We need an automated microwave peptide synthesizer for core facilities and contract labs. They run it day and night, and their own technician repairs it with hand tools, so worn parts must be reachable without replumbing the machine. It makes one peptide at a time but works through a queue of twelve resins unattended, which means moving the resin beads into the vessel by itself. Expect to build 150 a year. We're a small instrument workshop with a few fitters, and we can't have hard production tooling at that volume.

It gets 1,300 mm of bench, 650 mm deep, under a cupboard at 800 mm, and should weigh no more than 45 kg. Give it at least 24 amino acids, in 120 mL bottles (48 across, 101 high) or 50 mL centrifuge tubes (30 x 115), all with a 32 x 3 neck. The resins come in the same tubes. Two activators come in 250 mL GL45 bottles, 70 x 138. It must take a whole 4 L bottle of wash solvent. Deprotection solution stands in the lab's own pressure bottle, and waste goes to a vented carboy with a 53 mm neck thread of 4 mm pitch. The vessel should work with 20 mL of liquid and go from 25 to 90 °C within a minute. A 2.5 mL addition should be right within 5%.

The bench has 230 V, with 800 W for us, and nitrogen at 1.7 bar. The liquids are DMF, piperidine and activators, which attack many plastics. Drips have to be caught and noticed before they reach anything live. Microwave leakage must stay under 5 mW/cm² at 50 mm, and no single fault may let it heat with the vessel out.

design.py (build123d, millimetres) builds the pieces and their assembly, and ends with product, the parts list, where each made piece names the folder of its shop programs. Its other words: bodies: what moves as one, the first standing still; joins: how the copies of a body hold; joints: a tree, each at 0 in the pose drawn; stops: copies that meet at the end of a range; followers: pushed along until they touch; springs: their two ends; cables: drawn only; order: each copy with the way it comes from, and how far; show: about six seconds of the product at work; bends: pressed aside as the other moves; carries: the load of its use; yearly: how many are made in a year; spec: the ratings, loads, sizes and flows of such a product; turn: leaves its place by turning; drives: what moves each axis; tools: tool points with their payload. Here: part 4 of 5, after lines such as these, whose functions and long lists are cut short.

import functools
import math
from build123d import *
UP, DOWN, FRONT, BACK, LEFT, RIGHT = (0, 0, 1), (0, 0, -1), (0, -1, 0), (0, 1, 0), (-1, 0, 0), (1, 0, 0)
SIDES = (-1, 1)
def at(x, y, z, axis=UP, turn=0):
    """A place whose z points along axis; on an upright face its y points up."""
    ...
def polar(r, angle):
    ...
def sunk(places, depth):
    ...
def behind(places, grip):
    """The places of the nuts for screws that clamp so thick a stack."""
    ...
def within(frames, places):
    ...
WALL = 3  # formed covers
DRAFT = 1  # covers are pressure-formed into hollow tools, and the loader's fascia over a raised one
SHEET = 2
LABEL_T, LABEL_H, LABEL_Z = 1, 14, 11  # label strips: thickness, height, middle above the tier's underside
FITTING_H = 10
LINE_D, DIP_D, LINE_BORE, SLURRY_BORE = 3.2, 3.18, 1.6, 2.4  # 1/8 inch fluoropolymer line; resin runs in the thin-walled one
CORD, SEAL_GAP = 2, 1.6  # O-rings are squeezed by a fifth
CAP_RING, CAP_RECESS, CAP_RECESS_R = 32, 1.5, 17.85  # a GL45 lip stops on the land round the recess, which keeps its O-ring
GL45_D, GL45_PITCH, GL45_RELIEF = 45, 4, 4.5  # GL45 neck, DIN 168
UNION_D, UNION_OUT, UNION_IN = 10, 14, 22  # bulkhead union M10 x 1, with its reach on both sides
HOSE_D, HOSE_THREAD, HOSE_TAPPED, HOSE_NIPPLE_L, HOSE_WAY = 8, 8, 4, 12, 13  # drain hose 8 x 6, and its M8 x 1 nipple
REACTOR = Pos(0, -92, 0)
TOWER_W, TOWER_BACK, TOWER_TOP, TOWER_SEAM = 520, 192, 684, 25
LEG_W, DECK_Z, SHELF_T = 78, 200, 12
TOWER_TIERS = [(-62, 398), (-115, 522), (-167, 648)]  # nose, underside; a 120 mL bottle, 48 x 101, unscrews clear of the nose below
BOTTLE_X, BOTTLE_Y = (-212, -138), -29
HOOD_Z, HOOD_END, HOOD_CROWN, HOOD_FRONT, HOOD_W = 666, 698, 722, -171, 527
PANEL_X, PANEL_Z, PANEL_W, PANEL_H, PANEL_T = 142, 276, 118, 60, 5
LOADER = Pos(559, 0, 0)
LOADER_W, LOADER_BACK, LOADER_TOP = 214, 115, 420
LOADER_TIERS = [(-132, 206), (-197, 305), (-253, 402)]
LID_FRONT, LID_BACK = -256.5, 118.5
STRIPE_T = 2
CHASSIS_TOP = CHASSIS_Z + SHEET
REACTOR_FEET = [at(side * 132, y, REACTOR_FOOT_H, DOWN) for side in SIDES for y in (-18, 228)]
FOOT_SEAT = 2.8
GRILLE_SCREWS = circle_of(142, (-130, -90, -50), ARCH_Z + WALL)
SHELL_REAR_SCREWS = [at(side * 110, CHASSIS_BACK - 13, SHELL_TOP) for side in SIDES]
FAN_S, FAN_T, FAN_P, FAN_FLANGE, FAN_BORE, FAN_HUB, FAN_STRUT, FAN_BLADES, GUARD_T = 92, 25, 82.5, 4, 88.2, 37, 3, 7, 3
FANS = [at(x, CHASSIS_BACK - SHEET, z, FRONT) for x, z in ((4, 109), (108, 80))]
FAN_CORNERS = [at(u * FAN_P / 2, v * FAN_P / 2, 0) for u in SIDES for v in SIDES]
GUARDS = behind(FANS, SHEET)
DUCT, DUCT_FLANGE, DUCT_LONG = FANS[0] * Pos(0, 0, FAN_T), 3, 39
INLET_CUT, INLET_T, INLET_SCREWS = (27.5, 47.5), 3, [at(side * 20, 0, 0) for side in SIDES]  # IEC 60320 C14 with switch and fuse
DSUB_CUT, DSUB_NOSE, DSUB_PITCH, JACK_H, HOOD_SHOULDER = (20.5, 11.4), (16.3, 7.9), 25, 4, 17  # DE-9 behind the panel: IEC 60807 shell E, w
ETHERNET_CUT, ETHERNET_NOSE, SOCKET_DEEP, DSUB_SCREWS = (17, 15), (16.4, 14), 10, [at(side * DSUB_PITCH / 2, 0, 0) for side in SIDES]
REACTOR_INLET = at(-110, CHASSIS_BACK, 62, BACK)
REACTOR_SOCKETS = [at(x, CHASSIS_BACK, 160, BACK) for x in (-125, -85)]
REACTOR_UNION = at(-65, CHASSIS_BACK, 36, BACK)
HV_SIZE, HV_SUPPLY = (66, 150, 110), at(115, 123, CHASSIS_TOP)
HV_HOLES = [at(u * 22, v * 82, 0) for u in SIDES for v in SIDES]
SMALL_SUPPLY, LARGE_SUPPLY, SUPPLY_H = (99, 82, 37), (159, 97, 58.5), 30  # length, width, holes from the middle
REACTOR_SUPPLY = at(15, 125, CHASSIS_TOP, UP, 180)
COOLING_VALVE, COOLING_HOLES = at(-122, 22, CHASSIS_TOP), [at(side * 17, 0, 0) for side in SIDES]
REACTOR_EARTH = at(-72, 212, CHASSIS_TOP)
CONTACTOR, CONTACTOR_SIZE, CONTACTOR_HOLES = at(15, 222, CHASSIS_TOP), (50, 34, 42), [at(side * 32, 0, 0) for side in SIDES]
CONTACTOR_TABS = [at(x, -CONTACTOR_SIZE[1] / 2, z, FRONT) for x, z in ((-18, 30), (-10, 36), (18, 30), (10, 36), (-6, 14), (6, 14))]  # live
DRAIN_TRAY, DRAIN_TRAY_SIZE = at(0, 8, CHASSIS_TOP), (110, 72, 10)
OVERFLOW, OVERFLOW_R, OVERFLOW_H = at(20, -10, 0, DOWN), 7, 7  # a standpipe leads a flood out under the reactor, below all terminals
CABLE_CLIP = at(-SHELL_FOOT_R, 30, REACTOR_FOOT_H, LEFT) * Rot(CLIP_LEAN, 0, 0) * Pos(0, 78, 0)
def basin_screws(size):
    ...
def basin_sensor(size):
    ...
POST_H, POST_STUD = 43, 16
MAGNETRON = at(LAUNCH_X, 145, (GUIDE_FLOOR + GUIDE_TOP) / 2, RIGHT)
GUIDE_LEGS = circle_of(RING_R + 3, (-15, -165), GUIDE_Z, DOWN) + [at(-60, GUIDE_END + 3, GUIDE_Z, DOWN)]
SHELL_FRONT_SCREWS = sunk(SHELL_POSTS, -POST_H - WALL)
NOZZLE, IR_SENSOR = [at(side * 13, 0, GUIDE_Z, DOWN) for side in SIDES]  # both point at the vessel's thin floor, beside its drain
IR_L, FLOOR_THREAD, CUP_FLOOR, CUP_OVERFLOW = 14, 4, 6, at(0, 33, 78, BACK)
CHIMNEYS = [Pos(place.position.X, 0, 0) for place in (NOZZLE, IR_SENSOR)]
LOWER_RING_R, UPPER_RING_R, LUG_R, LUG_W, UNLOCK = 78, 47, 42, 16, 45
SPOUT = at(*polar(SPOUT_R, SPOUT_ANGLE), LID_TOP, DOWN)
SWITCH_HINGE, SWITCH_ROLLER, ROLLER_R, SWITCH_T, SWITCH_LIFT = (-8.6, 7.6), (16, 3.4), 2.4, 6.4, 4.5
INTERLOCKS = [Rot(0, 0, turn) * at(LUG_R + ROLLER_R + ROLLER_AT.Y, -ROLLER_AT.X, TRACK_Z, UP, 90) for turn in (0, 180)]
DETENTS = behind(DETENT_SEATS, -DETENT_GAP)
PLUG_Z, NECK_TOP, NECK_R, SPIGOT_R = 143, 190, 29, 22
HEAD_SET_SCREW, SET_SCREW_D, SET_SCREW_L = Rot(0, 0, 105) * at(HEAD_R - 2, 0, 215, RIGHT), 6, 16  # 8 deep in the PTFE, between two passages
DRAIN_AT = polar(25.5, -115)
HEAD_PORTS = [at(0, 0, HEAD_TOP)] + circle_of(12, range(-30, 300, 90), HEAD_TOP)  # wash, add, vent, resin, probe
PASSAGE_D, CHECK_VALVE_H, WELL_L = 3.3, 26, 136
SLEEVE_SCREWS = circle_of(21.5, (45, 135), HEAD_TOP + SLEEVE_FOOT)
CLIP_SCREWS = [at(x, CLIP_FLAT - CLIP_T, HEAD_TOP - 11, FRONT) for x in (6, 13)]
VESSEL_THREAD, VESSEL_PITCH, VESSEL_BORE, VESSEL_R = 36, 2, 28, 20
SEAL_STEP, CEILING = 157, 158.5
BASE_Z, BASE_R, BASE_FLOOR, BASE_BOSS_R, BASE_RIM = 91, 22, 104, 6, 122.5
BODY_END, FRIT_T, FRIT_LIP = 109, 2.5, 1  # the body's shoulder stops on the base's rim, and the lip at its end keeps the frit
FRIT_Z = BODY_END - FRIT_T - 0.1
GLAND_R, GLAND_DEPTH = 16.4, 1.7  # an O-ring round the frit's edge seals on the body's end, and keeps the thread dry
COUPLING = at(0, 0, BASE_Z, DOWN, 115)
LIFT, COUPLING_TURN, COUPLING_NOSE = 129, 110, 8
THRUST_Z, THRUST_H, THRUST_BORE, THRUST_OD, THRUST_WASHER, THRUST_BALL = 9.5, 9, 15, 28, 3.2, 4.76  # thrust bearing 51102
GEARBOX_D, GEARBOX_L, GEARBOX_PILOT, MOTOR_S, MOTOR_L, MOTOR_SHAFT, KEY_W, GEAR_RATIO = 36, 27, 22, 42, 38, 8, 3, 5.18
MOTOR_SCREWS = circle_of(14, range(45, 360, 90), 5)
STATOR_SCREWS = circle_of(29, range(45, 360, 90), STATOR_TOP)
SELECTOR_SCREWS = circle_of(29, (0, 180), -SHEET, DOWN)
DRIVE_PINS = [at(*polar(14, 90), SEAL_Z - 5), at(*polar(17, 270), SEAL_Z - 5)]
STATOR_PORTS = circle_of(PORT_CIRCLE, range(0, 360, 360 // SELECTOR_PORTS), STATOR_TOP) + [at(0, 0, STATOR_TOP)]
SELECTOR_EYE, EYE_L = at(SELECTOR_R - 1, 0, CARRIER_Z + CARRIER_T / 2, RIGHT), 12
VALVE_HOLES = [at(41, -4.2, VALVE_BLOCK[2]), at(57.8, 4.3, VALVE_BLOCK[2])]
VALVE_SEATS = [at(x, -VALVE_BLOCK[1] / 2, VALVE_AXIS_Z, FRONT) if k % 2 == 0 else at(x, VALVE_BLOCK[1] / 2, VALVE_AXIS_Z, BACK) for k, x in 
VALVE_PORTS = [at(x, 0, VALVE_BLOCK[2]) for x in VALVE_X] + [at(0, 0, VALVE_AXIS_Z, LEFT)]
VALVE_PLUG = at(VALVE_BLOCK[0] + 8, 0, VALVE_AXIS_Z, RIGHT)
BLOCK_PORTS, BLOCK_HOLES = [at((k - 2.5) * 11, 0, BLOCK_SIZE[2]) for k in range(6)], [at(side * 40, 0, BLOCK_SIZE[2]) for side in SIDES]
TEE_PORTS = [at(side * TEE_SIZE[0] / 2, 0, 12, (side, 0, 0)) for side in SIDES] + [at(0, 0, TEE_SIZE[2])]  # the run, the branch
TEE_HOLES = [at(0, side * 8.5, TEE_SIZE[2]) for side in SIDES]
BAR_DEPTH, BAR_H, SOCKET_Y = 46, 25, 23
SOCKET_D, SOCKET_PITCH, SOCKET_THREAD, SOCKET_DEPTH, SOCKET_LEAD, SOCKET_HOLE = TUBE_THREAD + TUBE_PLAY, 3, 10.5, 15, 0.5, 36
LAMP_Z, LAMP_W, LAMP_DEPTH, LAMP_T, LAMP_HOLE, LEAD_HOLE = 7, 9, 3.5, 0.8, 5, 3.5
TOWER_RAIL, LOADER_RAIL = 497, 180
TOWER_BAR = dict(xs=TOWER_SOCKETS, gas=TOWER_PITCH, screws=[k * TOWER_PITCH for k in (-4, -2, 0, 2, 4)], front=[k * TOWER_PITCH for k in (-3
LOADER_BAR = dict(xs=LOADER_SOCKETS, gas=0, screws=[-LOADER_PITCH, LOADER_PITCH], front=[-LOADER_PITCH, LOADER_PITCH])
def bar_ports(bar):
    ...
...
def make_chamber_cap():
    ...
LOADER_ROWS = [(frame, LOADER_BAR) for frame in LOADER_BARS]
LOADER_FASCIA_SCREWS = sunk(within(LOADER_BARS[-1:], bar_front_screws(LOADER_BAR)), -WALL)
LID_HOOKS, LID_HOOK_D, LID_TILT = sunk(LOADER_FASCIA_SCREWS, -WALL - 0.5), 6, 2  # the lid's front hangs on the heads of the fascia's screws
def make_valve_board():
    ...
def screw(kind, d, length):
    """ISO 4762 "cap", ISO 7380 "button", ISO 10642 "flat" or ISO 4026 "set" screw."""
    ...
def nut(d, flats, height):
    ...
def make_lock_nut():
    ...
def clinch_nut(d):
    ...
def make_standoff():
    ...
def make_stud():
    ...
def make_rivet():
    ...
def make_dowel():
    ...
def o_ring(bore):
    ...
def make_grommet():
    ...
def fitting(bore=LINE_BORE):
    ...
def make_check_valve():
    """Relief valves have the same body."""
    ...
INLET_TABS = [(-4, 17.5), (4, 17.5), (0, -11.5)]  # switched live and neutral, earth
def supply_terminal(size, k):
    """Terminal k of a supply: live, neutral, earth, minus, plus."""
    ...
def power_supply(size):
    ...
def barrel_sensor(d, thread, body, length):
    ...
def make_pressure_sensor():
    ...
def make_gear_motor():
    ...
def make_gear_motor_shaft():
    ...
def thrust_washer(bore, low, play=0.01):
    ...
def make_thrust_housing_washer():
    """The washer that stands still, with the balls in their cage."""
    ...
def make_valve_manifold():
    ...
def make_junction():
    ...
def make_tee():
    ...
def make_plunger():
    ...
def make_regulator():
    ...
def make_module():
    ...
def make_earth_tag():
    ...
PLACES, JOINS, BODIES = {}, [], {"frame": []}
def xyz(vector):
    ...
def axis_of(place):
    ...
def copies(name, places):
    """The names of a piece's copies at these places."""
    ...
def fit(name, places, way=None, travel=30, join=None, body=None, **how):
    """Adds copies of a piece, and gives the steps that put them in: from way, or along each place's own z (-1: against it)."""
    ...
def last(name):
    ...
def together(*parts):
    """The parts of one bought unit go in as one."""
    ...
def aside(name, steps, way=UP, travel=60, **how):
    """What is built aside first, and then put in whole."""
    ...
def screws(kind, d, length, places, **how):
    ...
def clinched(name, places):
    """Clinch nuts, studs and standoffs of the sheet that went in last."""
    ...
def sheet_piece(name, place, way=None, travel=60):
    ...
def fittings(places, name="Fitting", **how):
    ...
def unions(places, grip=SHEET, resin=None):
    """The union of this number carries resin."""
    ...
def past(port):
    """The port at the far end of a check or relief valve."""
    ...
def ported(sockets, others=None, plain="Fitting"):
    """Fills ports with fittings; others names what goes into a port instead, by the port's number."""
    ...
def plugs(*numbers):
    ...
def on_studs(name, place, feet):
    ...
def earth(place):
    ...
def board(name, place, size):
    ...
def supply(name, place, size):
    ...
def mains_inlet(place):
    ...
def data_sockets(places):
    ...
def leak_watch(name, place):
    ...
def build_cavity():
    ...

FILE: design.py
def build_reactor():
    def here(places):
        return within([REACTOR], places)

    inlet, board_at, tray_at = here([REACTOR_INLET, REACTOR_BOARD_AT, DRAIN_TRAY])
    studs = within([HV_SUPPLY], HV_HOLES) + within([COOLING_VALVE], COOLING_HOLES) + within([CONTACTOR], CONTACTOR_HOLES) + [REACTOR_EARTH]
    steps = sheet_piece("Chassis", REACTOR) + clinched("Clinch nut M4", behind(here(REACTOR_FEET + SHELL_REAR_SCREWS), WALL + SHEET) + behind(within(TIES, TIE_REACTOR_SCREWS), 2 * SHEET))
    steps += clinched("Clinch nut M3", behind(within([inlet], INLET_SCREWS), SHEET)) + clinched("Stud", sunk(here(studs), SHEET))
    steps += clinched("Standoff", sunk(within([board_at], board_holes(REACTOR_BOARD)), STANDOFF_H))
    steps += earth(REACTOR * REACTOR_EARTH) + mains_inlet(inlet) + data_sockets(here(REACTOR_SOCKETS)) + unions(here([REACTOR_UNION]))
    steps += on_studs("Contactor", REACTOR * CONTACTOR, CONTACTOR_HOLES)
    for k, (fan, guard) in enumerate(zip(here(FANS), here(GUARDS))):
        ducted = DUCT_FLANGE if k == 0 else 0
        steps += together(fit("Fan frame", [fan]), fit("Fan rotor", [fan], body=f"fan rotor {k + 1}")) + fit("Fan guard", [guard])
        steps += fit("Air duct", here([DUCT])) if ducted else []
        steps += screws("Button", 4, 40, sunk(within([guard], FAN_CORNERS), -GUARD_T))
        steps += fit("Lock nut", sunk(within([fan], FAN_CORNERS), -FAN_T - ducted), travel=10)
    steps += board("Reactor board", board_at, REACTOR_BOARD) + supply("Reactor supply", REACTOR * REACTOR_SUPPLY, SMALL_SUPPLY)
    steps += on_studs("High-voltage supply", REACTOR * HV_SUPPLY, HV_HOLES) + on_studs("Cooling valve", REACTOR * COOLING_VALVE, COOLING_HOLES)
    tray = fit("Drain tray", [tray_at]) + fit("Hose nipple", [tray_at * OVERFLOW], travel=10) + leak_watch("Leak sensor", tray_at * basin_sensor(DRAIN_TRAY_SIZE))
    steps += aside("drain tray", tray) + fit("Tapping screw", within([tray_at], basin_screws(DRAIN_TRAY_SIZE)), travel=12)
    steps += aside("cavity", build_cavity(), UP, 190) + screws("Button", 4, 10, sunk(here(GUIDE_LEGS), -POST_H - SHEET))
    lower = fit("Lower shell", [REACTOR]) + fit("Vent grille", [REACTOR], DOWN) + fit("Tapping screw", here(GRILLE_SCREWS), travel=12)
    steps += aside("lower cover", lower + fit("Cable clip", here([CABLE_CLIP]), join=("Lower shell-1", "glue")), DOWN, 140)
    steps += fit("Rubber foot", here(REACTOR_FEET)) + screws("Button", 4, 10, sunk(here(REACTOR_FEET), -FOOT_SEAT))
    steps += fit("Upper shell", [REACTOR], travel=70) + screws("Flat", 4, 10, here(SHELL_FRONT_SCREWS + SHELL_REAR_SCREWS))
    steps += fit("Band", [REACTOR], FRONT, join=("Upper shell-1", "glue"))
    steps += fit("Well liner", [REACTOR], join=("Upper shell-1", "rests")) + fit("Spill tray", [REACTOR], join=("Upper shell-1", "rests"))
    cup = fit("Spill cup", [REACTOR], join=("Waveguide-1", "rests")) + fit("Cup chimney", here(CHIMNEYS), travel=85, join=("Spill cup-1", "press"))
    return steps + aside("spill cup", cup, UP, 150)


def build_head():
    def here(places):
        return within([REACTOR], places)

    wash, add, vent, resin, probe = here(HEAD_PORTS)
    on_head = dict(body="head")
    steps = fit("Attenuator", [REACTOR], **on_head) + fit("Vessel head", [REACTOR], DOWN, 100, **on_head) + fit("Head screw, thread lock", here([HEAD_SET_SCREW]), travel=20, **on_head)
    steps += fit("Spray head", here([at(0, 0, CEILING)]), DOWN, **on_head)
    steps += fit("Tube guide", [REACTOR], **on_head) + screws("Cap", 3, 10, here(SLEEVE_SCREWS), **on_head)
    steps += fit("Probe clip", [REACTOR], FRONT, **on_head) + screws("Cap", 3, 12, here(CLIP_SCREWS), **on_head)
    steps += fittings([wash, add], "Check valve", **on_head) + fittings([past(wash), past(add)], "Black fitting", **on_head) + fittings([vent], **on_head)
    for name, port in (("Vessel dip tube", resin), ("Thermowell", probe)):
        steps += fittings([port], "Through fitting", **on_head)
        steps += fit(name, sunk([port], -FITTING_H), travel=WELL_L + 5, join=(last("Through fitting"), "crimp"), **on_head)
    steps += fit("Vessel O-ring", here([at(0, 0, CEILING - SEAL_GAP / 2)]), DOWN, 70, **on_head)
    vessel = fit("Vessel base", [REACTOR], body="vessel") + fit("Frit", here([at(0, 0, FRIT_Z + FRIT_T)]), body="vessel")
    vessel += fit("Neck O-ring", here([at(0, 0, BODY_END - GLAND_DEPTH / 2)]), body="vessel") + fit("Vessel body", [REACTOR], body="vessel")
    coupling = together(fit("Coupling socket", here([COUPLING]), travel=12, body="vessel"), fit("Drain coupling", here([COUPLING]), body="coupling"))
    return steps + aside("vessel", vessel, DOWN, 60) + coupling


def selector(place, number, others=None, plain="Fitting"):
    """A selector with its motor."""
    def here(places):
        return within([place], places)

    rotor = dict(body=f"selector rotor {number}")
    bearing, sockets = here([at(0, 0, THRUST_Z)]), here(STATOR_PORTS)
    steps = fit("Selector housing", [place]) + together(fit("Gear motor", [place], -1), fit("Gear motor shaft", [place], -1, **rotor)) + fit("Motor screw, thread lock", here(MOTOR_SCREWS), travel=12)
    steps += together(fit("Thrust housing washer", bearing, travel=50), fit("Thrust shaft washer", bearing, **rotor))
    steps += fit("Selector spring", sunk(bearing, -THRUST_H), travel=45, **rotor) + fit("Rotor carrier", [place], travel=55, **rotor)
    steps += fit("Drive pin", here(DRIVE_PINS), join=(last("Rotor carrier"), "press"), **rotor) + fit("Rotor seal", [place], **rotor)
    steps += fit("Selector stator", [place]) + screws("Cap", 4, 25, here(STATOR_SCREWS)) + fit("Position sensor", here([SELECTOR_EYE]), travel=12)
    steps += ported(sockets, others, plain)
    return aside(f"selector {number}", steps, axis_of(place), GEARBOX_L + MOTOR_L + 5) + screws("Cap", 4, 10, here(SELECTOR_SCREWS))


def valves(place, others):
    first = len(PLACES.get("Plunger", []))
    plungers = [fit("Plunger", [seat], body=f"plunger {first + k + 1}") for k, seat in enumerate(within([place], VALVE_SEATS))]
    return together(fit("Valve manifold", [place]), *plungers) + screws("Cap", 3, 30, within([place], VALVE_HOLES)) + ported(within([place], VALVE_PORTS), others)


def junction(place, others):
    return fit("Junction", [place]) + screws("Cap", 3, 20, within([place], BLOCK_HOLES)) + ported(within([place], BLOCK_PORTS), others)


def tee(place, others, plain="Fitting"):
    return fit("Tee", [place]) + screws("Cap", 3, 30, within([place], TEE_HOLES)) + ported(within([place], TEE_PORTS), others, plain)


def plate_hardware(nuts, boards, grommets):
    steps = clinched("Clinch nut M3", behind(nuts, SHEET)) + clinched("Standoff", sunk(within(boards, board_holes(VALVE_BOARD)), STANDOFF_H))
    return steps + fit("Grommet", grommets, travel=10)


def tier(kind, rail, frame, bar, length, more=(), plain="Fitting"):
    """A manifold under its rail, riveted between the cheeks."""
    steps = fit(f"{kind} manifold", [frame])
    manifold = last(f"{kind} manifold")
    steps = aside(manifold.lower(), steps + fit(f"{kind} gallery cover", [frame], join=(manifold, "weld")))
    steps += fit("Socket seal", dip_places([(frame, bar)]), travel=18, join=(manifold, "press")) + fit(f"{kind} lamp strip", [frame], FRONT, 10) + fit("Tapping screw", within([frame], lamp_screws(bar)), travel=12)
    steps += ported(within([frame], bar_ports(bar)), {len(bar["xs"]): "Fitting"}, plain) + fit(rail, [frame]) + screws("Button", 4, 10, within([frame], bar_screws(bar)))
    for holder in more:
        steps += fit("Bottle holder", [holder], DOWN) + fit("Holder nut", sunk([holder], -BAR_H - SHEET)) + fittings(within([holder], HOLDER_PORTS))
    return aside(f"tier {last(rail)}", steps, FRONT, 60) + fit("Rivet", within([frame], rail_rivets(length)), travel=8)


def dip_places(rows):
    return [frame * at(x, SOCKET_Y, SOCKET_DEPTH, DOWN) for frame, bar in rows for x in bar["xs"]]


def label_place(tier_sizes):
    return at(0, tier_sizes[0], tier_sizes[1] + LABEL_Z, FRONT)


def header_place(front, rim):
    return at(0, front, rim, FRONT) * Rot(-DRAFT, 0, 0)


HOME = Location()
TOWER_KINDS = ("Short", "Amino", "Amino")


def build_tower_plate():
    steps = sheet_piece("Tower valve plate", HOME) + plate_hardware(plate_nuts(TOWER_VALVES, TOWER_BLOCKS, TOWER_TEES), TOWER_BOARDS, PLATE_GROMMETS)
    steps += clinched("Stud", sunk(within(MODULES, MODULE_HOLES) + [TOWER_EARTH], SHEET)) + earth(TOWER_EARTH)
    steps += supply("Tower supply", TOWER_SUPPLY, LARGE_SUPPLY) + on_studs("Controller", MODULES[0], MODULE_HOLES) + on_studs("Thermometer", MODULES[1], MODULE_HOLES)
    steps += fit("Regulator", REGULATORS) + screws("Cap", 3, 8, within(REGULATORS, REGULATOR_HOLES)) + fittings(within(REGULATORS, REGULATOR_PORTS))
    for k, place in enumerate(TOWER_SELECTORS):
        steps += selector(place, k + 1, plugs(10))
    for place, others in zip(TOWER_VALVES, ({4: "Check valve"}, {}, {}, plugs(4), dict.fromkeys(range(4), "Gas check valve"))):
        steps += valves(place, others)
    for place, others in zip(TOWER_BLOCKS, ({0: "Relief valve", 5: "Main pressure sensor"}, {0: "Low relief valve", **plugs(1)}, plugs(3, 4), plugs(5))):
        steps += junction(place, others)
    for place, others in zip(TOWER_TEES, ({}, {}, {}, {}, {2: "Relief valve"})):
        steps += tee(place, others)
    steps += fit("Dosing chamber", [CHAMBER]) + screws("Button", 4, 8, within([CHAMBER], CHAMBER_SCREWS)) + fit("Chamber O-ring", sunk([CHAMBER], SEAL_GAP / 2 - CHAMBER_H))
    steps += fit("Chamber cap", [CHAMBER]) + fittings([CHAMBER * CHAMBER_PORTS[1]]) + fittings([CHAMBER * CHAMBER_PORTS[0]], "Pressure sensor")
    for place in TOWER_BOARDS:
        steps += board("Valve board", place, VALVE_BOARD)
    return steps


def build_tower_frame():
    steps = sheet_piece("Tower bulkhead", HOME) + clinched("Clinch nut M4", behind(PLATE_SCREWS, 2 * SHEET))
    steps += fit("Left cheek", [HOME], FRONT) + fit("Right cheek", [HOME], FRONT) + fit("Rivet", TOWER_CHEEK_RIVETS, travel=8)
    for kind, (frame, bar) in zip(TOWER_KINDS, TOWER_ROWS):
        steps += tier(kind, "Amino rail", frame, bar, TOWER_RAIL) if kind == "Amino" else tier(kind, "Bottle rail", frame, bar, TOWER_RAIL, HOLDERS)
    return steps


def on_side(side, places):
    return [place for place in places if place.position.X * side > 0]


def build_tower():
    steps = aside("tower frame", build_tower_frame())
    for side, name, sockets, resin in ((-1, "Left side", LEFT_UNIONS, None), (1, "Right side", RIGHT_UNIONS, 5)):
        nuts = behind(on_sides(TOWER_W / 2, HOOD_SCREWS, [side]), SHEET) + behind(on_side(side, TOWER_REAR_SCREWS + within(TIES, TIE_TOWER_SCREWS)), 2 * SHEET)
        panel = sheet_piece(name, HOME) + clinched("Clinch nut M4", nuts) + unions(sockets, resin=resin) + fit("Stick-on foot", on_side(side, TOWER_FEET), DOWN, join=(last(name), "glue"))
        if side < 0:
            panel += fit("Sensor socket", [SENSOR_SOCKET]) + fit("Nut M10x1", behind([SENSOR_SOCKET], SHEET))
        steps += aside(name.lower(), panel, (side, 0, 0), 80) + fit("Rivet", on_sides(TOWER_W / 2, PLATE_RIVETS, [side]), travel=8)
    deck = sheet_piece("Deck", HOME) + clinched("Clinch nut M3", behind(within([PANEL], PANEL_SCREWS), PANEL_T + WALL + SHEET)) + fit("Grommet", [DECK_GROMMET], travel=10)
    deck += fit("Drip pan", [DRIP_PAN]) + fit("Tapping screw", within([DRIP_PAN], basin_screws(DRIP_PAN_SIZE)), travel=12) + leak_watch("Leak sensor", DRIP_PAN * basin_sensor(DRIP_PAN_SIZE))
    steps += aside("deck", deck + fit("Shelf", [HOME], DOWN) + screws("Button", 4, 12, SHELF_SCREWS), FRONT, 200) + fit("Rivet", on_sides(TOWER_W / 2, DECK_RIVETS), travel=8)
    steps += aside("tower plate", build_tower_plate(), BACK, 170) + screws("Button", 4, 8, PLATE_SCREWS)
    steps += fit("Tower fascia", [HOME], FRONT, 200) + screws("Flat", 3, 10, sunk(within(TOWER_BARS[-1:], bar_front_screws(TOWER_BAR)), -WALL))
    panel = fit("Port panel", [PANEL]) + unions(within([PANEL], PANEL_PORTS), PANEL_T, 3) + fit("Probe socket", [PANEL * PANEL_PROBE], travel=24) + fit("Nut M10x1", behind([PANEL * PANEL_PROBE], PANEL_T))
    steps += aside("port panel", panel, FRONT, 30) + screws("Flat", 3, 12, within([PANEL], PANEL_SCREWS))
    for name, sizes in zip(("Bottle strip", "Amino strip", "Amino strip"), TOWER_TIERS):
        steps += fit(name, [label_place(sizes)], join=("Tower fascia-1", "glue"))
    rear = sheet_piece("Tower rear panel", HOME) + clinched("Clinch nut M3", behind(within([TOWER_INLET], INLET_SCREWS), SHEET)) + mains_inlet(TOWER_INLET)
    rear += clinched("Stud", sunk([REAR_EARTH], SHEET)) + earth(REAR_EARTH)
    rear += data_sockets(TOWER_SOCKETS_REAR) + fit("Ethernet socket", [ETHERNET], -1, 20) + screws("Button", 3, 6, within([ETHERNET], DSUB_SCREWS))
    steps += aside("tower back", rear, BACK, 50) + screws("Button", 4, 8, TOWER_REAR_SCREWS)
    steps += fit("Hood", [HOME]) + screws("Flat", 4, 8, hood_screws()) + fit("Tower header", [header_place(HOOD_FRONT, HOOD_Z)], join=("Hood-1", "glue"))
    steps += fit("Filter dip tube", dip_places(TOWER_ROWS), path=[[0, 0, -25], [0, -80, -25]]) + fit("Bottle dip tube", within(HOLDERS, [HOLDER_NIPPLE]))
    steps += fit("Cap O-ring", sunk(HOLDERS, -HOLDER_LAND - CAP_RECESS / 2), DOWN, 25)
    for x in BOTTLE_X:
        steps += fit("Bottle", [Pos(x, BOTTLE_Y, BOTTLE_Z)], DOWN, 30, lead=GL45_PITCH, at=[x, BOTTLE_Y, BOTTLE_Z])
    return steps


def build_loader():
    def here(places):
        return within([LOADER], places)

    steps = sheet_piece("Loader valve plate", LOADER) + plate_hardware(here(plate_nuts([LOADER_VALVES], [], [LOADER_TEE])), here([LOADER_BOARD]), here([LOADER_GROMMET]))
    steps += fit("Loader left cheek", [LOADER], FRONT) + fit("Loader right cheek", [LOADER], FRONT) + fit("Rivet", here(LOADER_CHEEK_RIVETS), travel=8)
    steps += selector(LOADER * LOADER_SELECTOR, 4, plain="Wide fitting") + valves(LOADER * LOADER_VALVES, plugs(3, 4)) + tee(LOADER * LOADER_TEE, {2: "Check valve"}, "Wide fitting")
    steps += board("Valve board", LOADER * LOADER_BOARD, VALVE_BOARD)
    for frame in here(LOADER_BARS):
        steps += tier("Resin", "Resin rail", frame, LOADER_BAR, LOADER_RAIL, plain="Wide fitting")
    for side, name in ((-1, "Loader left side"), (1, "Loader right side")):
        studs = here(on_sides(LOADER_W / 2, LOADER_STUDS, [side]))
        panel = sheet_piece(name, LOADER) + clinched("Stud", behind(studs, 0)) + clinched("Clinch nut M4", behind(here(on_side(side, LOADER_REAR_SCREWS)), 2 * SHEET))
        steps += aside(name.lower(), panel, (side, 0, 0)) + fit("Nut M4", behind(studs, 2 * SHEET), travel=8)
    steps += fit("Loader base", [LOADER], DOWN) + screws("Button", 4, 6, here(LOADER_BASE_SCREWS)) + fit("Stick-on foot", here(LOADER_FEET), DOWN, join=("Loader base-1", "glue"))
    steps += fit("Loader fascia", [LOADER], FRONT, 280) + screws("Cap", 3, 10, here(LOADER_FASCIA_SCREWS)) + screws("Button", 4, 5, here(TRAY_PINS))
    steps += fit("Resin strip", here([label_place(sizes) for sizes in LOADER_TIERS]), join=("Loader fascia-1", "glue"))
    rear = sheet_piece("Loader rear panel", LOADER) + clinched("Clinch nut M3", behind(here(LID_REAR_SCREWS), LID_BACK - LOADER_BACK + SHEET))
    rear += unions(here(LOADER_UNIONS), resin=2) + data_sockets(here([LOADER_SOCKET]))
    steps += aside("loader back", rear, BACK, 40) + screws("Button", 4, 8, here(LOADER_REAR_SCREWS))
    lid = fit("Loader lid", [LOADER]) + fit("Loader header", here([header_place(LID_FRONT, LOADER_TOP)]), join=("Loader lid-1", "glue"))
    steps += aside("loader top", lid, path=[[0, -4, 0], [0, -4, 40]], turn={"at": xyz(here(LID_HOOKS)[0].position), "axis": RIGHT, "angle": LID_TILT}) + screws("Flat", 3, 8, here(LID_REAR_SCREWS))
    steps += fit("Side trim", here([at(-LOADER_W / 2 - STRIPE_T, 0, 0, RIGHT)]), LEFT, join=("Loader left side-1", "glue"))
    steps += fit("Side trim", here([at(LOADER_W / 2, 0, 0, RIGHT)]), RIGHT, join=("Loader right side-1", "glue"))
    steps += fit("Resin dip tube", here(dip_places(LOADER_ROWS)), travel=25)
    tray = fit("Foot tray", [LOADER], join=("Loader base-1", "rests")) + leak_watch("Tray sensor", LOADER * TRAY_SENSOR)
    return steps + aside("foot tray", tray, path=[[0, 0, 2.6], [0, -240, 2.6]])


def build_tank():
    def here(places):
        return within([TANK], places)

    steps = fit("Tank shell", [TANK]) + fit("Sight boss", here(SIGHT_BOSSES), join=("Tank shell-1", "weld"))
    steps += fit("Tank bottom", here([Pos(0, 0, TANK_Z[0] - DISH_H)]), DOWN, join=("Tank shell-1", "weld")) + fit("Tank skirt", [TANK], DOWN, 40, ("Tank bottom-1", "weld"))
    steps += fit("Tank top", here([at(0, 0, TANK_Z[1] + DISH_H, DOWN)]), UP, join=("Tank shell-1", "weld"))
    steps += fit("Tank neck", [TANK], join=("Tank top-1", "weld")) + fit("Tank handle", here([HANDLE]), join=("Tank top-1", "weld"))
    elbows = sunk(here(SIGHT_BOSSES), -BOSS_H)
    steps += fit("Sight elbow", elbows) + fit("Sight tube", [Pos((elbows[1] * Pos(0, 10, ELBOW_REACH)).position)], tuple(axis_of(elbows[0])))
    JOINS.extend(["Sight tube-1", elbow, "crimp"] for elbow in copies("Sight elbow", elbows))
    cap = fit("Tank insert", [TANK]) + fit("Cap O-ring", here([at(0, 0, TANK_CEILING - CAP_RECESS / 2)]), DOWN)
    cap += fit("Tank dip tube", here([TANK_NIPPLE])) + fit("Tank cap", [TANK], travel=60) + fittings(here(TANK_PORTS))
    return steps + aside("tank cap", cap, UP, 320)


def build_waste_cap():
    *inlets, vent = within([WASTE_CAP], WASTE_PORTS)
    steps = fit("Waste insert", [WASTE_CAP]) + fit("Level probe", [WASTE_CAP * PROBE], -1, 50) + fit("Waste cap", [WASTE_CAP], travel=60)
    return steps + fit("Circlip", sunk([WASTE_CAP], -CIRCLIP_Z - 0.05), travel=15) + fittings(inlets) + fittings([vent], "Vent nipple")


LINK_PLUGS = [REACTOR * REACTOR_SOCKETS[0], *TOWER_SOCKETS_REAR, LOADER * LOADER_SOCKET]
ORDER = aside("tower", build_tower())
ORDER += aside("reactor", build_reactor(), FRONT, 300)
ORDER += fit("Tie bracket", TIES, BACK) + screws("Button", 4, 8, within(TIES, TIE_REACTOR_SCREWS + TIE_TOWER_SCREWS))
ORDER += aside("head", build_head(), path=[[0, 0, LIFT], [0, -220, LIFT]], turn={"at": xyz(REACTOR.position), "axis": UP, "angle": UNLOCK})
for k, place in enumerate(within([REACTOR], DETENTS)):  # screwed down until the ball bears in the locked lug
    ORDER += together(fit("Ball plunger", [place], path=[[0, 0, 50], [0, -200, 50]]), fit("Detent ball", [place], UP, body=f"detent ball {k + 1}"))
ORDER += aside("loader", build_loader(), RIGHT) + aside("tank", build_tank(), FRONT, 200) + aside("waste cap", build_waste_cap())
ORDER += fit("Inline filter", [INLINE_FILTER], FRONT) + fit("Drain union", [REACTOR * DRAIN_UNION], FRONT, body="head")
ORDER += fit("Cable tie", BUNDLE_TIES, FRONT) + fit("Data plug", LINK_PLUGS) + screws("Cap", 3, 16, sunk(within(LINK_PLUGS, DSUB_SCREWS), -HOOD_SHOULDER))
ORDER += fit("Sensor plug", [SENSOR_SOCKET], join=("Sensor socket-1", "press"))  # holds by the friction of its contacts and shell


# ======== Lines and cables
def cable(d, finish, corners, radius=None, carried=()):
    """A cable along a chain of straights with rounded corners; carried names the body of each of its first corners."""
    points = [Vector(corner) for corner in corners]
    legs = [end - start for start, end in zip(points, points[1:])]
    ways = [leg.normalized() for leg in legs]
    needs = [0] + [math.tan(math.radians(before.get_angle(after)) / 2) for before, after in zip(ways, ways[1:])] + [0]
    fits = [0.999 * leg.length / (needs[k] + needs[k + 1] + 1e-6) for k, leg in enumerate(legs)]
    bodies = [*carried] + ["frame"] * len(points)
    stations = [(bodies[0], points[0], ways[0])]
    for k in range(1, len(legs)):
        reach = needs[k] * min(radius or 6 * d, fits[k - 1], fits[k])
        stations += [(bodies[k], points[k] - ways[k - 1] * reach, ways[k - 1]), (bodies[k], points[k] + ways[k] * reach, ways[k])]
    stations.append((bodies[len(legs)], points[-1], ways[-1]))
    kept = [station for station, after in zip(stations, stations[1:]) if station is stations[0] or (after[1] - station[1]).length > 1] + stations[-1:]
    return {"d": d, "finish": finish, "through": [[body, xyz(point), xyz(way)] for body, point, way in kept]}


def lead(place, start=FITTING_H, straight=14):
    """The end of a cable at a fitting or terminal, and its first corner."""
    return [(place * Pos(0, 0, start)).position, (place * Pos(0, 0, start + straight)).position]


def to_lane(corners, lane):
    """Carries a cable's end on into the plane y = lane, where cables cross from side to side."""
    *before, corner = [Vector(corner) for corner in corners]
    straight_on = abs((corner - before[-1]).normalized().Y) > 0.99
    return before + ([] if straight_on else [corner]) + ([Vector(corner.X, lane, corner.Z)] if straight_on or abs(corner.Y - lane) > 1 else [])


def across(start, end, lane, via=(), shift=0):
    return to_lane(start, lane) + [(x + shift, lane, z) for x, z in via] + to_lane(end, lane)[::-1]

def line(start, end, lane, via=(), shift=0):
    """A fluid line between two ports, or between two prepared ends."""
    start, end = [lead(each) if isinstance(each, Location) else each for each in (start, end)]
    return cable(LINE_D, TUBING, across(start, end, lane, via, shift))


def coil(place, half_x, half_y, start, turns, rise=0):
    """The corners of a coil about a place's z, eight to a turn; a negative number of turns runs clockwise."""
    count, out = round(abs(turns) * 8), 1 / math.cos(math.pi / 8)
    rounds = [polar(out, start + math.copysign(45 * k, turns)) for k in range(count + 1)]
    return [(place * Pos(half_x * u, half_y * v, rise * k / 8)).position for k, (u, v) in enumerate(rounds)]


TUBING, SHEATH, FREE = "#ecebe4 plastic", "black rubber", 400  # FREE: a bend as wide as the corners allow
WET, WET_DEEP, GAS_LANE, DRY, LOADER_WET, LOADER_LOW, LOADER_DRY = 28, 44, 157, 166, -46, -10, 80  # the lanes' y


def up_the_leg(union, k):
    """From the inner end of a union in the tower's leg up through the deck; up to seven lines share each way."""
    way = DECK_WAYS[union.position.X > 0].position + Vector(*polar(8 * (k < 6), 60 * k))
    inner = lead(behind([union], UNION_IN)[0], 0, 16 + 3 * (k % 3))
    return inner + [(way.X, way.Y, DECK_Z - 18), (way.X, way.Y, DECK_Z + 34 + 3 * k)]


def through_plate(start, lane, grommet, k, slant=0):
    """From the wet side through a grommet; five leads share it. A lead that starts almost in line with it crosses over on a slant."""
    way = (grommet * Pos(*polar(3.8, 72 * k), 0)).position
    return to_lane(start, lane) + [(way.X, lane + slant, way.Z), (way.X, way.Y + 10, way.Z)]


def up_the_grommet(start, side):
    """From the left leg through the deck to the dry side."""
    way = DECK_GROMMET.position + Vector(0, side * 2.5)
    return start + [(way.X, way.Y, DECK_Z - 20), (way.X, way.Y, DECK_Z + 60)]


def gas_lines(main, dosing, hub):
    """From the supply through both regulators, which stand on the dry side."""
    (main_out, main_in), (low_out, low_in) = [[lead(port) for port in within([place], REGULATOR_PORTS)] for place in REGULATORS]
    middle, gas = PLATE_GROMMETS[2], PLATE_GROMMETS[5]
    supply_in = up_the_grommet(lead(behind(LEFT_UNIONS, UNION_IN)[0], 0, 16), 1)
    lines = [line(supply_in, main_in, DECK_GROMMET.position.Y + 2.5, [(-225, 350)])]
    lines += [line(through_plate(lead(main[1]), 50, middle, 0), main_out, GAS_LANE), line(through_plate(lead(main[2]), 54, middle, 1), low_in, GAS_LANE + 4, [(-125, 335), (-200, 335)])]
    lines += [line(through_plate(lead(dosing[0]), 22, gas, 0), low_out, GAS_LANE)]
    return lines + [line(dosing[5], hub[2], WET_DEEP + 16), line(hub[3], CHAMBER * CHAMBER_PORTS[1], 32)]


def tower_lines():
    selectors = [within([place], STATOR_PORTS) for place in TOWER_SELECTORS]
    reagents, dosing, waste, solvent, gas = [within([place], VALVE_PORTS) for place in TOWER_VALVES]
    main, hub, drain, outlet = [within([place], BLOCK_PORTS) for place in TOWER_BLOCKS]
    tank_tee, deprotection_tee, feed, activators, vent = [within([place], TEE_PORTS) for place in TOWER_TEES]
    bars, holders = [within([frame], bar_ports(bar)) for frame, bar in TOWER_ROWS], [[lead(port, straight=11) for port in within([place], HOLDER_PORTS)] for place in HOLDERS]
    deprotection, *wastes, deprotection_gas = [up_the_leg(union, k) for k, union in enumerate(LEFT_UNIONS[1:])]
    tank_liquid, tank_gas, cooling, loader_gas, loader_solvent, resin = [up_the_leg(union, k) for k, union in enumerate(RIGHT_UNIONS)]
    wash_in, add_in, vent_in, resin_in, drain_in, _ = [lead(place, 0) for place in behind(within([PANEL], PANEL_PORTS), UNION_IN)]
    lines = gas_lines(main, dosing, hub)
    for sockets, bar in zip(selectors, bars):
        lines += [line(port, socket, WET - 3.4 * (k % 2)) for k, (port, socket) in enumerate(zip(bar[:-1], sockets))]
    lines += [line(holder[0], selectors[0][7 + k], WET, [(-60, 425)]) for k, holder in enumerate(holders)] + [line(deprotection, selectors[0][9], WET)]
    lines += [line(sockets[12], reagents[k], WET + 3.4) for k, sockets in enumerate(selectors)]
    lines += [line(sockets[11], wastes[k], WET + 3.4, [(-40, 400)] * (k > 0)) for k, sockets in enumerate(selectors)]
    lines += [line(main[3], past(reagents[4]), 24, [(-60, 410)]), line(main[4], gas[5], 36), line(gas[4], cooling, 24, [(60, 236)])]
    lines += [line(past(gas[0]), tank_tee[0], 32), line(tank_tee[1], tank_gas, 36, [(40, 245)]), line(tank_tee[2], waste[3], WET_DEEP + 12)]
    lines += [line(past(gas[1]), deprotection_tee[2], 36), line(deprotection_tee[0], deprotection_gas, WET_DEEP + 4), line(deprotection_tee[1], waste[4], 32)]
    lines += [line(past(gas[2]), drain[2], 36), line(past(gas[3]), feed[0], 24), line(solvent[2], feed[2], WET_DEEP + 16), line(feed[1], loader_solvent, WET_DEEP + 4)]
    lines += [line(dosing[1 + k], bar[-1], WET + 3.4) for k, bar in enumerate(bars)]
    lines += [line(dosing[4], activators[2], WET_DEEP + 8)] + [line(port, holder[1], WET + 3.4) for port, holder in zip(activators, holders)]
    lines += [line(hub[4], waste[2], 32), line(hub[5], loader_gas, 36, [(-110, 420), (30, 245)])]
    lines += [line(reagents[5], add_in, WET_DEEP + 4), line(drain_in, drain[5], WET_DEEP + 4), line(drain[0], waste[0], WET_DEEP + 8), line(drain[1], solvent[3], WET_DEEP + 16)]
    lines += [line(vent_in, vent[1], 40, [(20, 290)]), line(vent[0], waste[1], 32)]
    lines += [line(past(port), outlet[2 + k], 24 + 4 * k) for k, port in enumerate((main[0], hub[0], vent[2]))]
    lines += [line(waste[5], outlet[1], WET_DEEP + 20), line(outlet[0], wastes[3], WET_DEEP + 4), line(resin_in, resin, WET_DEEP)]
    return lines + [line(tank_liquid, solvent[5], WET_DEEP + 8), line(solvent[0], wash_in, 56), line(solvent[1], reagents[3], WET_DEEP + 12)]


def loader_lines():
    sockets, valve, tee_ports = [within([LOADER * place], ports) for place, ports in ((LOADER_SELECTOR, STATOR_PORTS), (LOADER_VALVES, VALVE_PORTS), (LOADER_TEE, TEE_PORTS))]
    bars = [within([LOADER * frame], bar_ports(LOADER_BAR)) for frame in LOADER_BARS]
    gas, solvent, resin = [lead(place, 0) for place in behind(within([LOADER], LOADER_UNIONS), UNION_IN)]
    tubes = [port for bar in bars[:0:-1] for port in bar[-2::-1]] + bars[0][:-1]
    middle, low = LOADER.position.X, LOADER_LOW - 6
    lines = [line(port, socket, LOADER_WET - 3.4 * (k % 3)) for k, (port, socket) in enumerate(zip(tubes, sockets))]
    for k, bar in enumerate(bars):
        drop = [(middle - 50 - 4 * k, LOADER_WET - 10, 250), (middle - 62 - 4 * k, low, 225), (middle - 62 - 4 * k, low, 160)]
        lines.append(cable(LINE_D, TUBING, to_lane(lead(bar[-1]), LOADER_WET - 10) + drop + to_lane(lead(valve[k]), low)[::-1]))
    lines.append(cable(LINE_D, TUBING, to_lane(lead(sockets[12]), LOADER_WET) + [(middle - 42, LOADER_WET, 250)] + to_lane(lead(tee_ports[0], straight=28), LOADER_LOW)[::-1]))
    lines.append(cable(LINE_D, TUBING, lead(past(tee_ports[2]), straight=22) + [(middle + 30, -40, 225), (middle + 55, low, 222), (middle + 55, low, 80)] + to_lane(solvent, low)[::-1]))
    return lines + [line(gas, valve[5], LOADER_LOW), line(lead(tee_ports[1], straight=40), resin, LOADER_LOW, [(64, 70)], middle)]


def head_lines():
    """The bundle that arches from the head to the port panel, slack enough for the head to be lifted out."""
    wash, add, vent, resin, probe = within([REACTOR], HEAD_PORTS)
    sockets = within([PANEL], PANEL_PORTS[:5] + [PANEL_PROBE])
    y = REACTOR.position.Y
    spout, riser = (REACTOR * COUPLING * Pos(10, 0, 6)).position, (REACTOR * Pos(*DRAIN_AT, BASE_Z - 6)).position
    union = REACTOR * DRAIN_UNION
    drain = [spout, riser, (riser.X, riser.Y, NECK_TOP + 20), *[(union * Pos(0, 0, z)).position for z in (-32, -19, 19, 60)]]
    loop = lead(vent, straight=78) + [(-30, y - 4, 322), (-58, y - 8, 295), (-100, y - 8, 292), *[(INLINE_FILTER * Pos(0, 0, z)).position for z in (-34, -21, 21, 36)], (-20, y - 8, 346)]
    starts = [lead(wash, CHECK_VALVE_H + FITTING_H, 48), lead(add, CHECK_VALVE_H + FITTING_H, 44), loop, lead(resin, straight=78), drain, lead(probe, straight=84)]
    lines = []
    for k, (start, socket) in enumerate(zip(starts, sockets)):
        u, v = polar(BUNDLE_R, 60 * k)
        first, second = [[(tie * Pos(u, v, z)).position for z in (-3, 0, 3)] for tie in BUNDLE_TIES]
        into, out_of = first[1] - BUNDLE_TIES[0].position, second[1] - BUNDLE_TIES[1].position
        arch = [BUNDLE_ARCH[0] + into, *first[::2], BUNDLE_ARCH[1] + (into + out_of) / 2, *second[::2], BUNDLE_ARCH[2] + out_of, (188 + u, -50 - v, 232 - u)]
        fibre = k == 5
        carried = ["coupling"] + ["head"] * 6 if start is drain else ["head"] * 2
        lines.append(cable(2 if fibre else LINE_D, SHEATH if fibre else TUBING, start + arch + lead(socket, UNION_OUT, 34)[::-1], FREE, carried))
    return lines


def bench_lines():
    """What joins tower, reactor, tank, loader and waste cap."""
    tank_liquid, tank_gas, cooling, *to_loader = [lead(union, UNION_OUT, 16) for union in RIGHT_UNIONS]
    tank = TANK.position
    lines = []
    for k, (port, union) in enumerate(zip(within([TANK], TANK_PORTS), (tank_liquid, tank_gas))):
        slack = coil(at(tank.X, 118, 226 - 4 * k, RIGHT), 38, 38, 135, -1.5, -8)  # lets the cap be lifted out with its dip tube
        lines.append(cable(LINE_D, "clear", lead(port, straight=26 - 8 * k) + [(tank.X, 28 - 8 * k, 282 - 4 * k)] + slack + [(tank.X - 20, union[0].Y, union[0].Z)] + union[:1], FREE))
    lines.append(cable(LINE_D, "clear", cooling + [(290, 215, 100), (-20, 215, 36)] + lead(REACTOR * REACTOR_UNION, UNION_OUT, 30)[::-1], 40))
    for k, (union, port) in enumerate(zip(to_loader, within([LOADER], LOADER_UNIONS))):
        lines.append(cable(LINE_D, "clear", union + [(330, 170 + 5 * k, 40)] + lead(port, UNION_OUT, 41 + 5 * k)[::-1], 40))
    for k, (port, union) in enumerate(zip(within([WASTE_CAP], WASTE_PORTS), LEFT_UNIONS[2:6])):
        rings = coil(Pos(-364, -176, 2 + 3.3 * (k % 2)), 76 + 8 * (k // 2), 106 + 8 * (k // 2), 225, 2.375, 6.6)
        rise = [(-322 + 4 * k, -70, 32), (-332 + 4 * k, union.position.Y - 40, union.position.Z - 18)]
        lines.append(cable(LINE_D, TUBING, lead(port, straight=22) + rings + rise + lead(union, UNION_OUT, 44)[::-1], FREE))
    clip = REACTOR * CABLE_CLIP * at(0, 0, 7, BACK)
    probe = lead(SENSOR_SOCKET, 48, 14) + coil(at(-347, 30, 118, FRONT), 40, 40, 90, 2.75, 4.2) + [(-240, -25, 135), *[(clip * Pos(0, 0, z)).position for z in (40, 0, -36)]]
    probe += coil(at(-220, -78, 46, FRONT), 30, 38, -45, -2.875, 4.2) + [(-262, -85, 4), (-420, -112, 3), (-440, -150, 8)] + lead(WASTE_CAP * PROBE, 6, 24)[::-1]
    lines.append(cable(4, SHEATH, probe, FREE))
    reactor, from_tower, to_link, loader = [lead(place, 36, 30) for place in LINK_PLUGS]
    lines.append(cable(6, SHEATH, from_tower + reactor[:1:-1] + [(reactor[0].X, from_tower[1].Y, reactor[0].Z), reactor[0]], 30))
    return lines + [cable(6, SHEATH, to_link + [(170, 260, 20), (520, 215, 20), (528, 175, 390), (565, 170, 428), (655, 170, 428), (690, 180, 385), (660, 195, 355)] + loader[::-1], FREE)]


def socket_on(place, plugs, name):
    """The end of a lead at a board's socket."""
    return lead(place * Pos(*plugs[name], BOARD_T), 0, 22)


def wire(start, end, lane, via=(), d=3, finish=SHEATH, shift=0):
    return cable(d, finish, across(start, end, lane, via, shift))


def motor_lead(place, side):
    return lead(place * at(side * MOTOR_S / 2, 0, 12 - GEARBOX_L - MOTOR_L, (side, 0, 0)), 0)


def lamp_lead(frame, bar):
    return lead(frame * at(bar["gas"], LAMP_DEPTH, LAMP_Z, BACK), 0, BAR_DEPTH + 10)


MAINS = ("brown plastic", "blue plastic", "#7fb035 plastic")


def mains_ends(inlet, supply_at, size, earth_at):
    tabs = [lead(inlet * at(x, y, -32, DOWN), 0, 10) for x, y in INLET_TABS]
    return tabs, [lead(supply_at * supply_terminal(size, k), 0, 10 + 3 * k) for k in range(5)], lead(earth_at * at(16, 0, 2.5, RIGHT), 0, 9)


def tower_wires():
    upper, lower, right = [functools.partial(socket_on, place, VALVE_BOARD_PLUGS) for place in TOWER_BOARDS]
    top_left, top_right, middle, side, low, gas = PLATE_GROMMETS
    coils, eyes = [lead(place * VALVE_PLUG, 0, 11) for place in TOWER_VALVES], [lead(place * SELECTOR_EYE, EYE_L, 11) for place in TOWER_SELECTORS]
    lamps = [lamp_lead(*row) for row in TOWER_ROWS]
    tabs, terminals, stud = mains_ends(TOWER_INLET, TOWER_SUPPLY, LARGE_SUPPLY, TOWER_EARTH)
    controller, thermometer = [[lead(place * at(u, MODULE_SIZE[1] / 2, 12, BACK), 0, 12) for u in (-24, -8, 8, 24)] for place in MODULES]
    reactor_link, loader_link, ethernet = [lead(place, 0, 12) for place in behind(TOWER_SOCKETS_REAR + [ETHERNET], SHEET + SOCKET_DEEP)]
    wires = [wire(tabs[k], terminals[k], 150 - 3 * k, [(236, 300), (240, 560)], 2.4, MAINS[k]) for k in range(2)]
    wires += [wire(tabs[2], stud, 144, (), 2.4, MAINS[2]), wire(stud, terminals[2], 147, [(205, 345), (238, 520)], 2.4, MAINS[2])]
    wires += [wire(lead(REAR_EARTH * at(16, 0, 2.5, RIGHT), 0, 9), stud, 160, (), 2.4, MAINS[2])]
    wires += [wire(terminals[4], upper("power"), DRY, [(150, 668), (-60, 668)], 4), wire(terminals[3], right("power"), DRY, (), 4), wire(terminals[4], lower("power"), DRY + 5, [(150, 530), (-60, 525)], 4)]
    wires += [wire(motor_lead(TOWER_SELECTORS[2], -1), upper("motor 1"), 171), wire(motor_lead(TOWER_SELECTORS[1], -1), upper("motor 2"), 171), wire(motor_lead(TOWER_SELECTORS[0], 1), right("motor 1"), 171)]
    wires += [wire(through_plate(eyes[2], 40, top_left, 0), upper("eye 1"), DRY), wire(through_plate(eyes[1], 40, top_left, 1), upper("eye 2"), DRY), wire(through_plate(eyes[0], 36, side, 0), right("eye 1"), DRY)]
    wires += [wire(through_plate(coils[1], 80, top_left, 2), upper("valves 1"), DRY)]
    wires += [wire(through_plate(coils[4], 80, gas, 1), lower("valves 1"), DRY), wire(through_plate(coils[2], 80, gas, 3), lower("valves 2"), DRY)]
    wires += [wire(through_plate(coils[0], 36, side, 1), right("valves 1"), DRY), wire(through_plate(coils[3], 64, low, 0), right("valves 2"), DRY, [(112, 285)])]
    wires += [wire(through_plate(lead(CHAMBER * CHAMBER_PORTS[0], 30, 11), 20, top_left, 3), upper("gauge"), DRY)]
    wires += [wire(through_plate(lead(TOWER_BLOCKS[0] * BLOCK_PORTS[5], 30, 11), 58, middle, 3), lower("gauge"), DRY)]
    pan = lead(DRIP_PAN * basin_sensor(DRIP_PAN_SIZE) * SENSOR_LEAD, 0, 12)
    wires += [wire(through_plate(to_lane(pan, 72) + [(-75, 72, 240)], 72, gas, 4), lower("level"), DRY)]
    wires += [wire(through_plate(lamps[k], 36, side, 3 + k, slant=20 * (k == 0)), right("lamps"), DRY - 4) for k in range(2)]
    wires += [wire(through_plate(lamps[2], 36, top_right, 0), upper("lamps"), DRY - 4, [(-50, 540)])]
    wires += [wire(up_the_grommet(lead(behind([SENSOR_SOCKET], 14)[0], 0), -1), upper("level"), DECK_GROMMET.position.Y - 2.5, [(-225, 420)])]
    wires += [wire(controller[0], lower("bus in"), DRY), wire(lower("bus out"), upper("bus in"), DRY), wire(upper("bus out"), right("bus in"), DRY, [(-60, 530), (60, 520)])]
    wires += [wire(right("bus out"), loader_link, 160, [(150, 330)]), wire(controller[1], reactor_link, 160), wire(controller[2], ethernet, 160), wire(controller[3], thermometer[3], 152)]
    return wires + [wire(through_plate(lead(behind([PANEL * PANEL_PROBE], UNION_IN)[0], 0), 44, low, 2), thermometer[0], 154, (), 2)]


def loader_wires():
    plug, grommet, middle = functools.partial(socket_on, LOADER * LOADER_BOARD, VALVE_BOARD_PLUGS), LOADER * LOADER_GROMMET, LOADER.position.X
    link = lead(behind([LOADER * LOADER_SOCKET], SHEET + SOCKET_DEEP)[0], 0, 12)
    wires = [wire(link, plug("bus in"), LOADER_DRY, [(85, 300)], shift=middle), wire(link, plug("power"), LOADER_DRY + 4, [(-70, 300)], shift=middle), wire(motor_lead(LOADER * LOADER_SELECTOR, 1), plug("motor 1"), 96)]
    wires += [wire(through_plate(lead(LOADER * LOADER_SELECTOR * SELECTOR_EYE, EYE_L, 11), -30, grommet, 0), plug("eye 1"), LOADER_DRY, [(45, 270)], shift=middle)]
    wires += [wire(through_plate(lead(LOADER * LOADER_VALVES * VALVE_PLUG, 0, 20), 8, grommet, 1), plug("valves 1"), LOADER_DRY)]
    wires += [wire(through_plate(lamp_lead(LOADER * frame, LOADER_BAR), -40, grommet, 2 + k), plug("lamps"), LOADER_DRY - 4, [(45, 250)], shift=middle) for k, frame in enumerate(LOADER_BARS)]
    return wires + [wire(lead(LOADER * TRAY_SENSOR * SENSOR_LEAD, 0), plug("level"), 72)]


def reactor_wires():
    def run(d, finish, *corners, radius=None):
        return cable(d, finish, [(REACTOR * Pos(corner)).position for corner in corners], radius)

    plug = functools.partial(socket_on, REACTOR_BOARD_AT, REACTOR_BOARD_PLUGS)
    tabs, terminals, stud = mains_ends(REACTOR_INLET, REACTOR_SUPPLY, SMALL_SUPPLY, REACTOR_EARTH)
    hv_front = [lead(HV_SUPPLY * at(-HV_SIZE[0] / 2, y, 24, LEFT), 0, 10) for y in (58, 64, 70)]
    hv_control, hv_out = lead(HV_SUPPLY * at(0, -HV_SIZE[1] / 2, 20, FRONT), 0, 12), lead(HV_SUPPLY * at(0, -HV_SIZE[1] / 2, 80, FRONT), 0, 28)
    cathode, cut_out = lead(MAGNETRON * at(-30, 0, 76, LEFT), 0, 70), [lead(MAGNETRON * at(side * 5, 38, 76, BACK), 0, 22) for side in SIDES]
    loop = [socket_on(REACTOR_BOARD_AT * Pos(side, 0), REACTOR_BOARD_PLUGS, "interlock") for side in SIDES]
    switches = [[[(place * Pos(x, y, z)).position for y, z in ((-9.2, SWITCH_T / 2), (-13, SWITCH_T / 2), (-26, 12))] for x in (-8, 0.8)] for place in INTERLOCKS]
    contactor = [lead(CONTACTOR * tab, 4, 10 + 3 * (k % 2)) for k, tab in enumerate(CONTACTOR_TABS)]
    fans = [lead(place * at(-FAN_S / 2, drop, 6, LEFT), 0, 10) for place, drop in zip(FANS, (0, -41))]
    sockets = [lead(place, 0, 20) for place in behind(REACTOR_SOCKETS, SHEET + SOCKET_DEEP)]
    wires = []
    for k in range(2):
        wires.append(run(2.4, MAINS[k], *tabs[k], (-52 + 6 * k, 195 + 4 * k, 30), (-48 + 5 * k, terminals[k][0].Y, 25 + 6 * k), terminals[k][0]))
        wires.append(run(2.4, MAINS[k], *tabs[k], (-60, 191 - 3 * k, 45 + 6 * k), *contactor[k][::-1]))
        wires.append(run(2.4, MAINS[k], *contactor[2 + k], *hv_front[k][::-1]))
    wires.append(run(2.4, MAINS[2], *tabs[2], (-85, 195, 35), (-40, 195, 20), *stud[::-1]))
    wires.append(run(2.4, MAINS[2], *stud, (-45, 185, 22), (-50, terminals[2][0].Y, 25), terminals[2][0]))
    wires.append(run(2.4, MAINS[2], *stud, (-35, 194, 20), (55, 194, 20), *hv_front[2][::-1]))
    wires.append(run(3, SHEATH, *terminals[4], (-70, 104, 46), *plug("power")[::-1]))
    wires.append(run(3, SHEATH, *fans[0], (-66, 225, 60), *plug("fan 1")[::-1]))
    wires.append(run(3, SHEATH, *fans[1], (-40, 245, 45), (-60, 216, 56), *plug("fan 2")[::-1]))
    wires += [run(3, SHEATH, *socket, (socket[1].X - 10, 200, 60), *plug(name)[::-1]) for socket, name in zip(sockets, ("bus", "service"))]
    wires.append(run(3, SHEATH, *lead(COOLING_VALVE * at(0, 9.5, 34, BACK), 0, 12), *plug("valve")[::-1]))
    wires.append(run(3, SHEATH, *lead(IR_SENSOR, IR_L, 10), (-30, 50, 36), *plug("infrared")[::-1]))
    wires.append(run(3, SHEATH, *lead(DRAIN_TRAY * basin_sensor(DRAIN_TRAY_SIZE) * SENSOR_LEAD, 0, 12), (-66, 55, 50), *plug("leak")[::-1]))
    wires.append(run(3, SHEATH, *plug("supply"), (-45, 60, 45), (70, 55, 40), (90, 25, 35), *hv_control[::-1]))
    wires.append(run(5, "red plastic", *hv_out, (115, 20, 176), (48, 84, 176), (48, 84, 109), cathode[0]))
    wires.append(run(1.4, SHEATH, *loop[1], (-102, 50, 60), (-104, 12, 177), *switches[1][1][::-1]))
    wires.append(run(1.4, SHEATH, *switches[1][0], (-86, 50, 177), (-20, 100, 177), *cut_out[0][::-1]))
    wires.append(run(1.4, SHEATH, *cut_out[1], (-20, 114, 172), (-108, 90, 170), (-108, 75, 70), *loop[0][::-1]))
    wires.append(run(2, SHEATH, *sockets[0], (-100, 200, 182), (70, 190, 182), (96, 20, 182), *switches[0][0][::-1]))
    wires.append(run(2, SHEATH, *switches[0][1], (88, 22, 182), (72, 100, 182), (72, 176, 160), (60, 178, 29), *contactor[4][::-1]))
    wires.append(run(2, SHEATH, *contactor[5], (12, 190, 36), (-40, 190, 36), (-75, 190, 52), *plug("monitor")[::-1]))
    spout = lead(SPOUT, HOSE_NIPPLE_L, 102)
    wires.append(run(HOSE_D, "clear", *spout, (spout[0].X, -45, 44), (spout[0].X, -12, DRAIN_TRAY_SIZE[2] + CHASSIS_TOP + 3), radius=26))
    nozzle, valve_ports = lead(NOZZLE * at(-12, 0, 9, LEFT), 0, 20), [lead(COOLING_VALVE * at(0, side * 20, 11, (0, side, 0)), 0, 14) for side in SIDES]
    wires.append(run(LINE_D, TUBING, *lead(behind([REACTOR_UNION], UNION_IN)[0], 0, 20), (-150, 185, 40), (-152, 75, 36), *valve_ports[1][::-1]))
    return wires + [run(LINE_D, TUBING, *valve_ports[0], (-95, -40, 35), (-62, -22, 49), *nozzle[::-1])]


def placed(name, part):
    return [place * part for place in PLACES[name]]


if __name__ == "__main__":
    assembly = Compound(children=[
        *placed("Tower valve plate", make_tower_valve_plate()),  # Tower valve plate
        *placed("Tower bulkhead", make_tower_bulkhead()),  # Tower bulkhead
        *placed("Clinch nut M3", clinch_nut(3)),  # Clinch nut M3
        *placed("Standoff", make_standoff()),  # Standoff
        *placed("Grommet", make_grommet()),  # Grommet
        *placed("Stud", make_stud()),  # Stud
        *placed("Earth tag", make_earth_tag()),  # Earth tag
        *placed("Lock nut", make_lock_nut()),  # Lock nut
        *placed("Left cheek", make_left_cheek()),  # Left cheek
        *placed("Right cheek", make_right_cheek()),  # Right cheek
        *placed("Rivet", make_rivet()),  # Rivet
        *placed("Tower supply", power_supply(LARGE_SUPPLY)),  # Tower supply
        *placed("Button screw M3x5", screw("button", 3, 5)),  # Button screw M3x5
        *placed("Controller", make_module()),  # Controller
        *placed("Nut M4", nut(4, 7, 3.2)),  # Nut M4
        *placed("Thermometer", make_module()),  # Thermometer
        *placed("Selector housing", make_selector_housing()),  # Selector housing
        *placed("Gear motor", make_gear_motor()),  # Gear motor
        *placed("Gear motor shaft", make_gear_motor_shaft()),  # Gear motor shaft
        *placed("Motor screw, thread lock", screw("cap", 3, 10)),  # Motor screw, thread lock
        *placed("Thrust housing washer", make_thrust_housing_washer()),  # Thrust housing washer
        *placed("Thrust shaft washer", thrust_washer(THRUST_BORE, THRUST_H - THRUST_WASHER)),  # Thrust shaft washer
        *placed("Selector spring", make_selector_spring()),  # Selector spring
        *placed("Rotor carrier", make_rotor_carrier()),  # Rotor carrier
        *placed("Drive pin", make_dowel()),  # Drive pin
        *placed("Rotor seal", make_rotor_seal()),  # Rotor seal
        *placed("Selector stator", make_selector_stator()),  # Selector stator
        *placed("Cap screw M4x25", screw("cap", 4, 25)),  # Cap screw M4x25
        *placed("Position sensor", barrel_sensor(6, 8.5, 9, EYE_L)),  # Position sensor
        *placed("Plug", fitting(0)),  # Plug
        *placed("Fitting", fitting()),  # Fitting
        *placed("Wide fitting", fitting(SLURRY_BORE)),  # Wide fitting
        *placed("Cap screw M4x10", screw("cap", 4, 10)),  # Cap screw M4x10
        *placed("Plunger", make_plunger()),  # Plunger
        *placed("Valve manifold", make_valve_manifold()),  # Valve manifold
        *placed("Cap screw M3x30", screw("cap", 3, 30)),  # Cap screw M3x30
        *placed("Junction", make_junction()),  # Junction
        *placed("Tee", make_tee()),  # Tee
        *placed("Gas check valve", make_check_valve()),  # Gas check valve
        *placed("Relief valve", make_check_valve()),  # Relief valve
        *placed("Low relief valve", make_check_valve()),  # Low relief valve
        *placed("Cap screw M3x20", screw("cap", 3, 20)),  # Cap screw M3x20
        *placed("Regulator", make_regulator()),  # Regulator
        *placed("Cap screw M3x8", screw("cap", 3, 8)),  # Cap screw M3x8
        *placed("Dosing chamber", make_dosing_chamber()),  # Dosing chamber
        *placed("Chamber O-ring", o_ring(VESSEL_THREAD)),  # Chamber O-ring
        *placed("Button screw M4x8", screw("button", 4, 8)),  # Button screw M4x8
        *placed("Neck O-ring", o_ring(VESSEL_BORE)),  # Neck O-ring
        *placed("Chamber cap", make_chamber_cap()),  # Chamber cap
        *placed("Pressure sensor", make_pressure_sensor()),  # Pressure sensor
        *placed("Main pressure sensor", make_pressure_sensor()),  # Main pressure sensor
        *placed("Valve board", make_valve_board()),  # Valve board
        *placed("Button screw M3x6", screw("button", 3, 6)),  # Button screw M3x6
        *placed("Short manifold", make_short_manifold()),  # Short manifold
        *placed("Short gallery cover", make_short_gallery_cover()),  # Short gallery cover
        *placed("Socket seal", make_socket_seal()),  # Socket seal
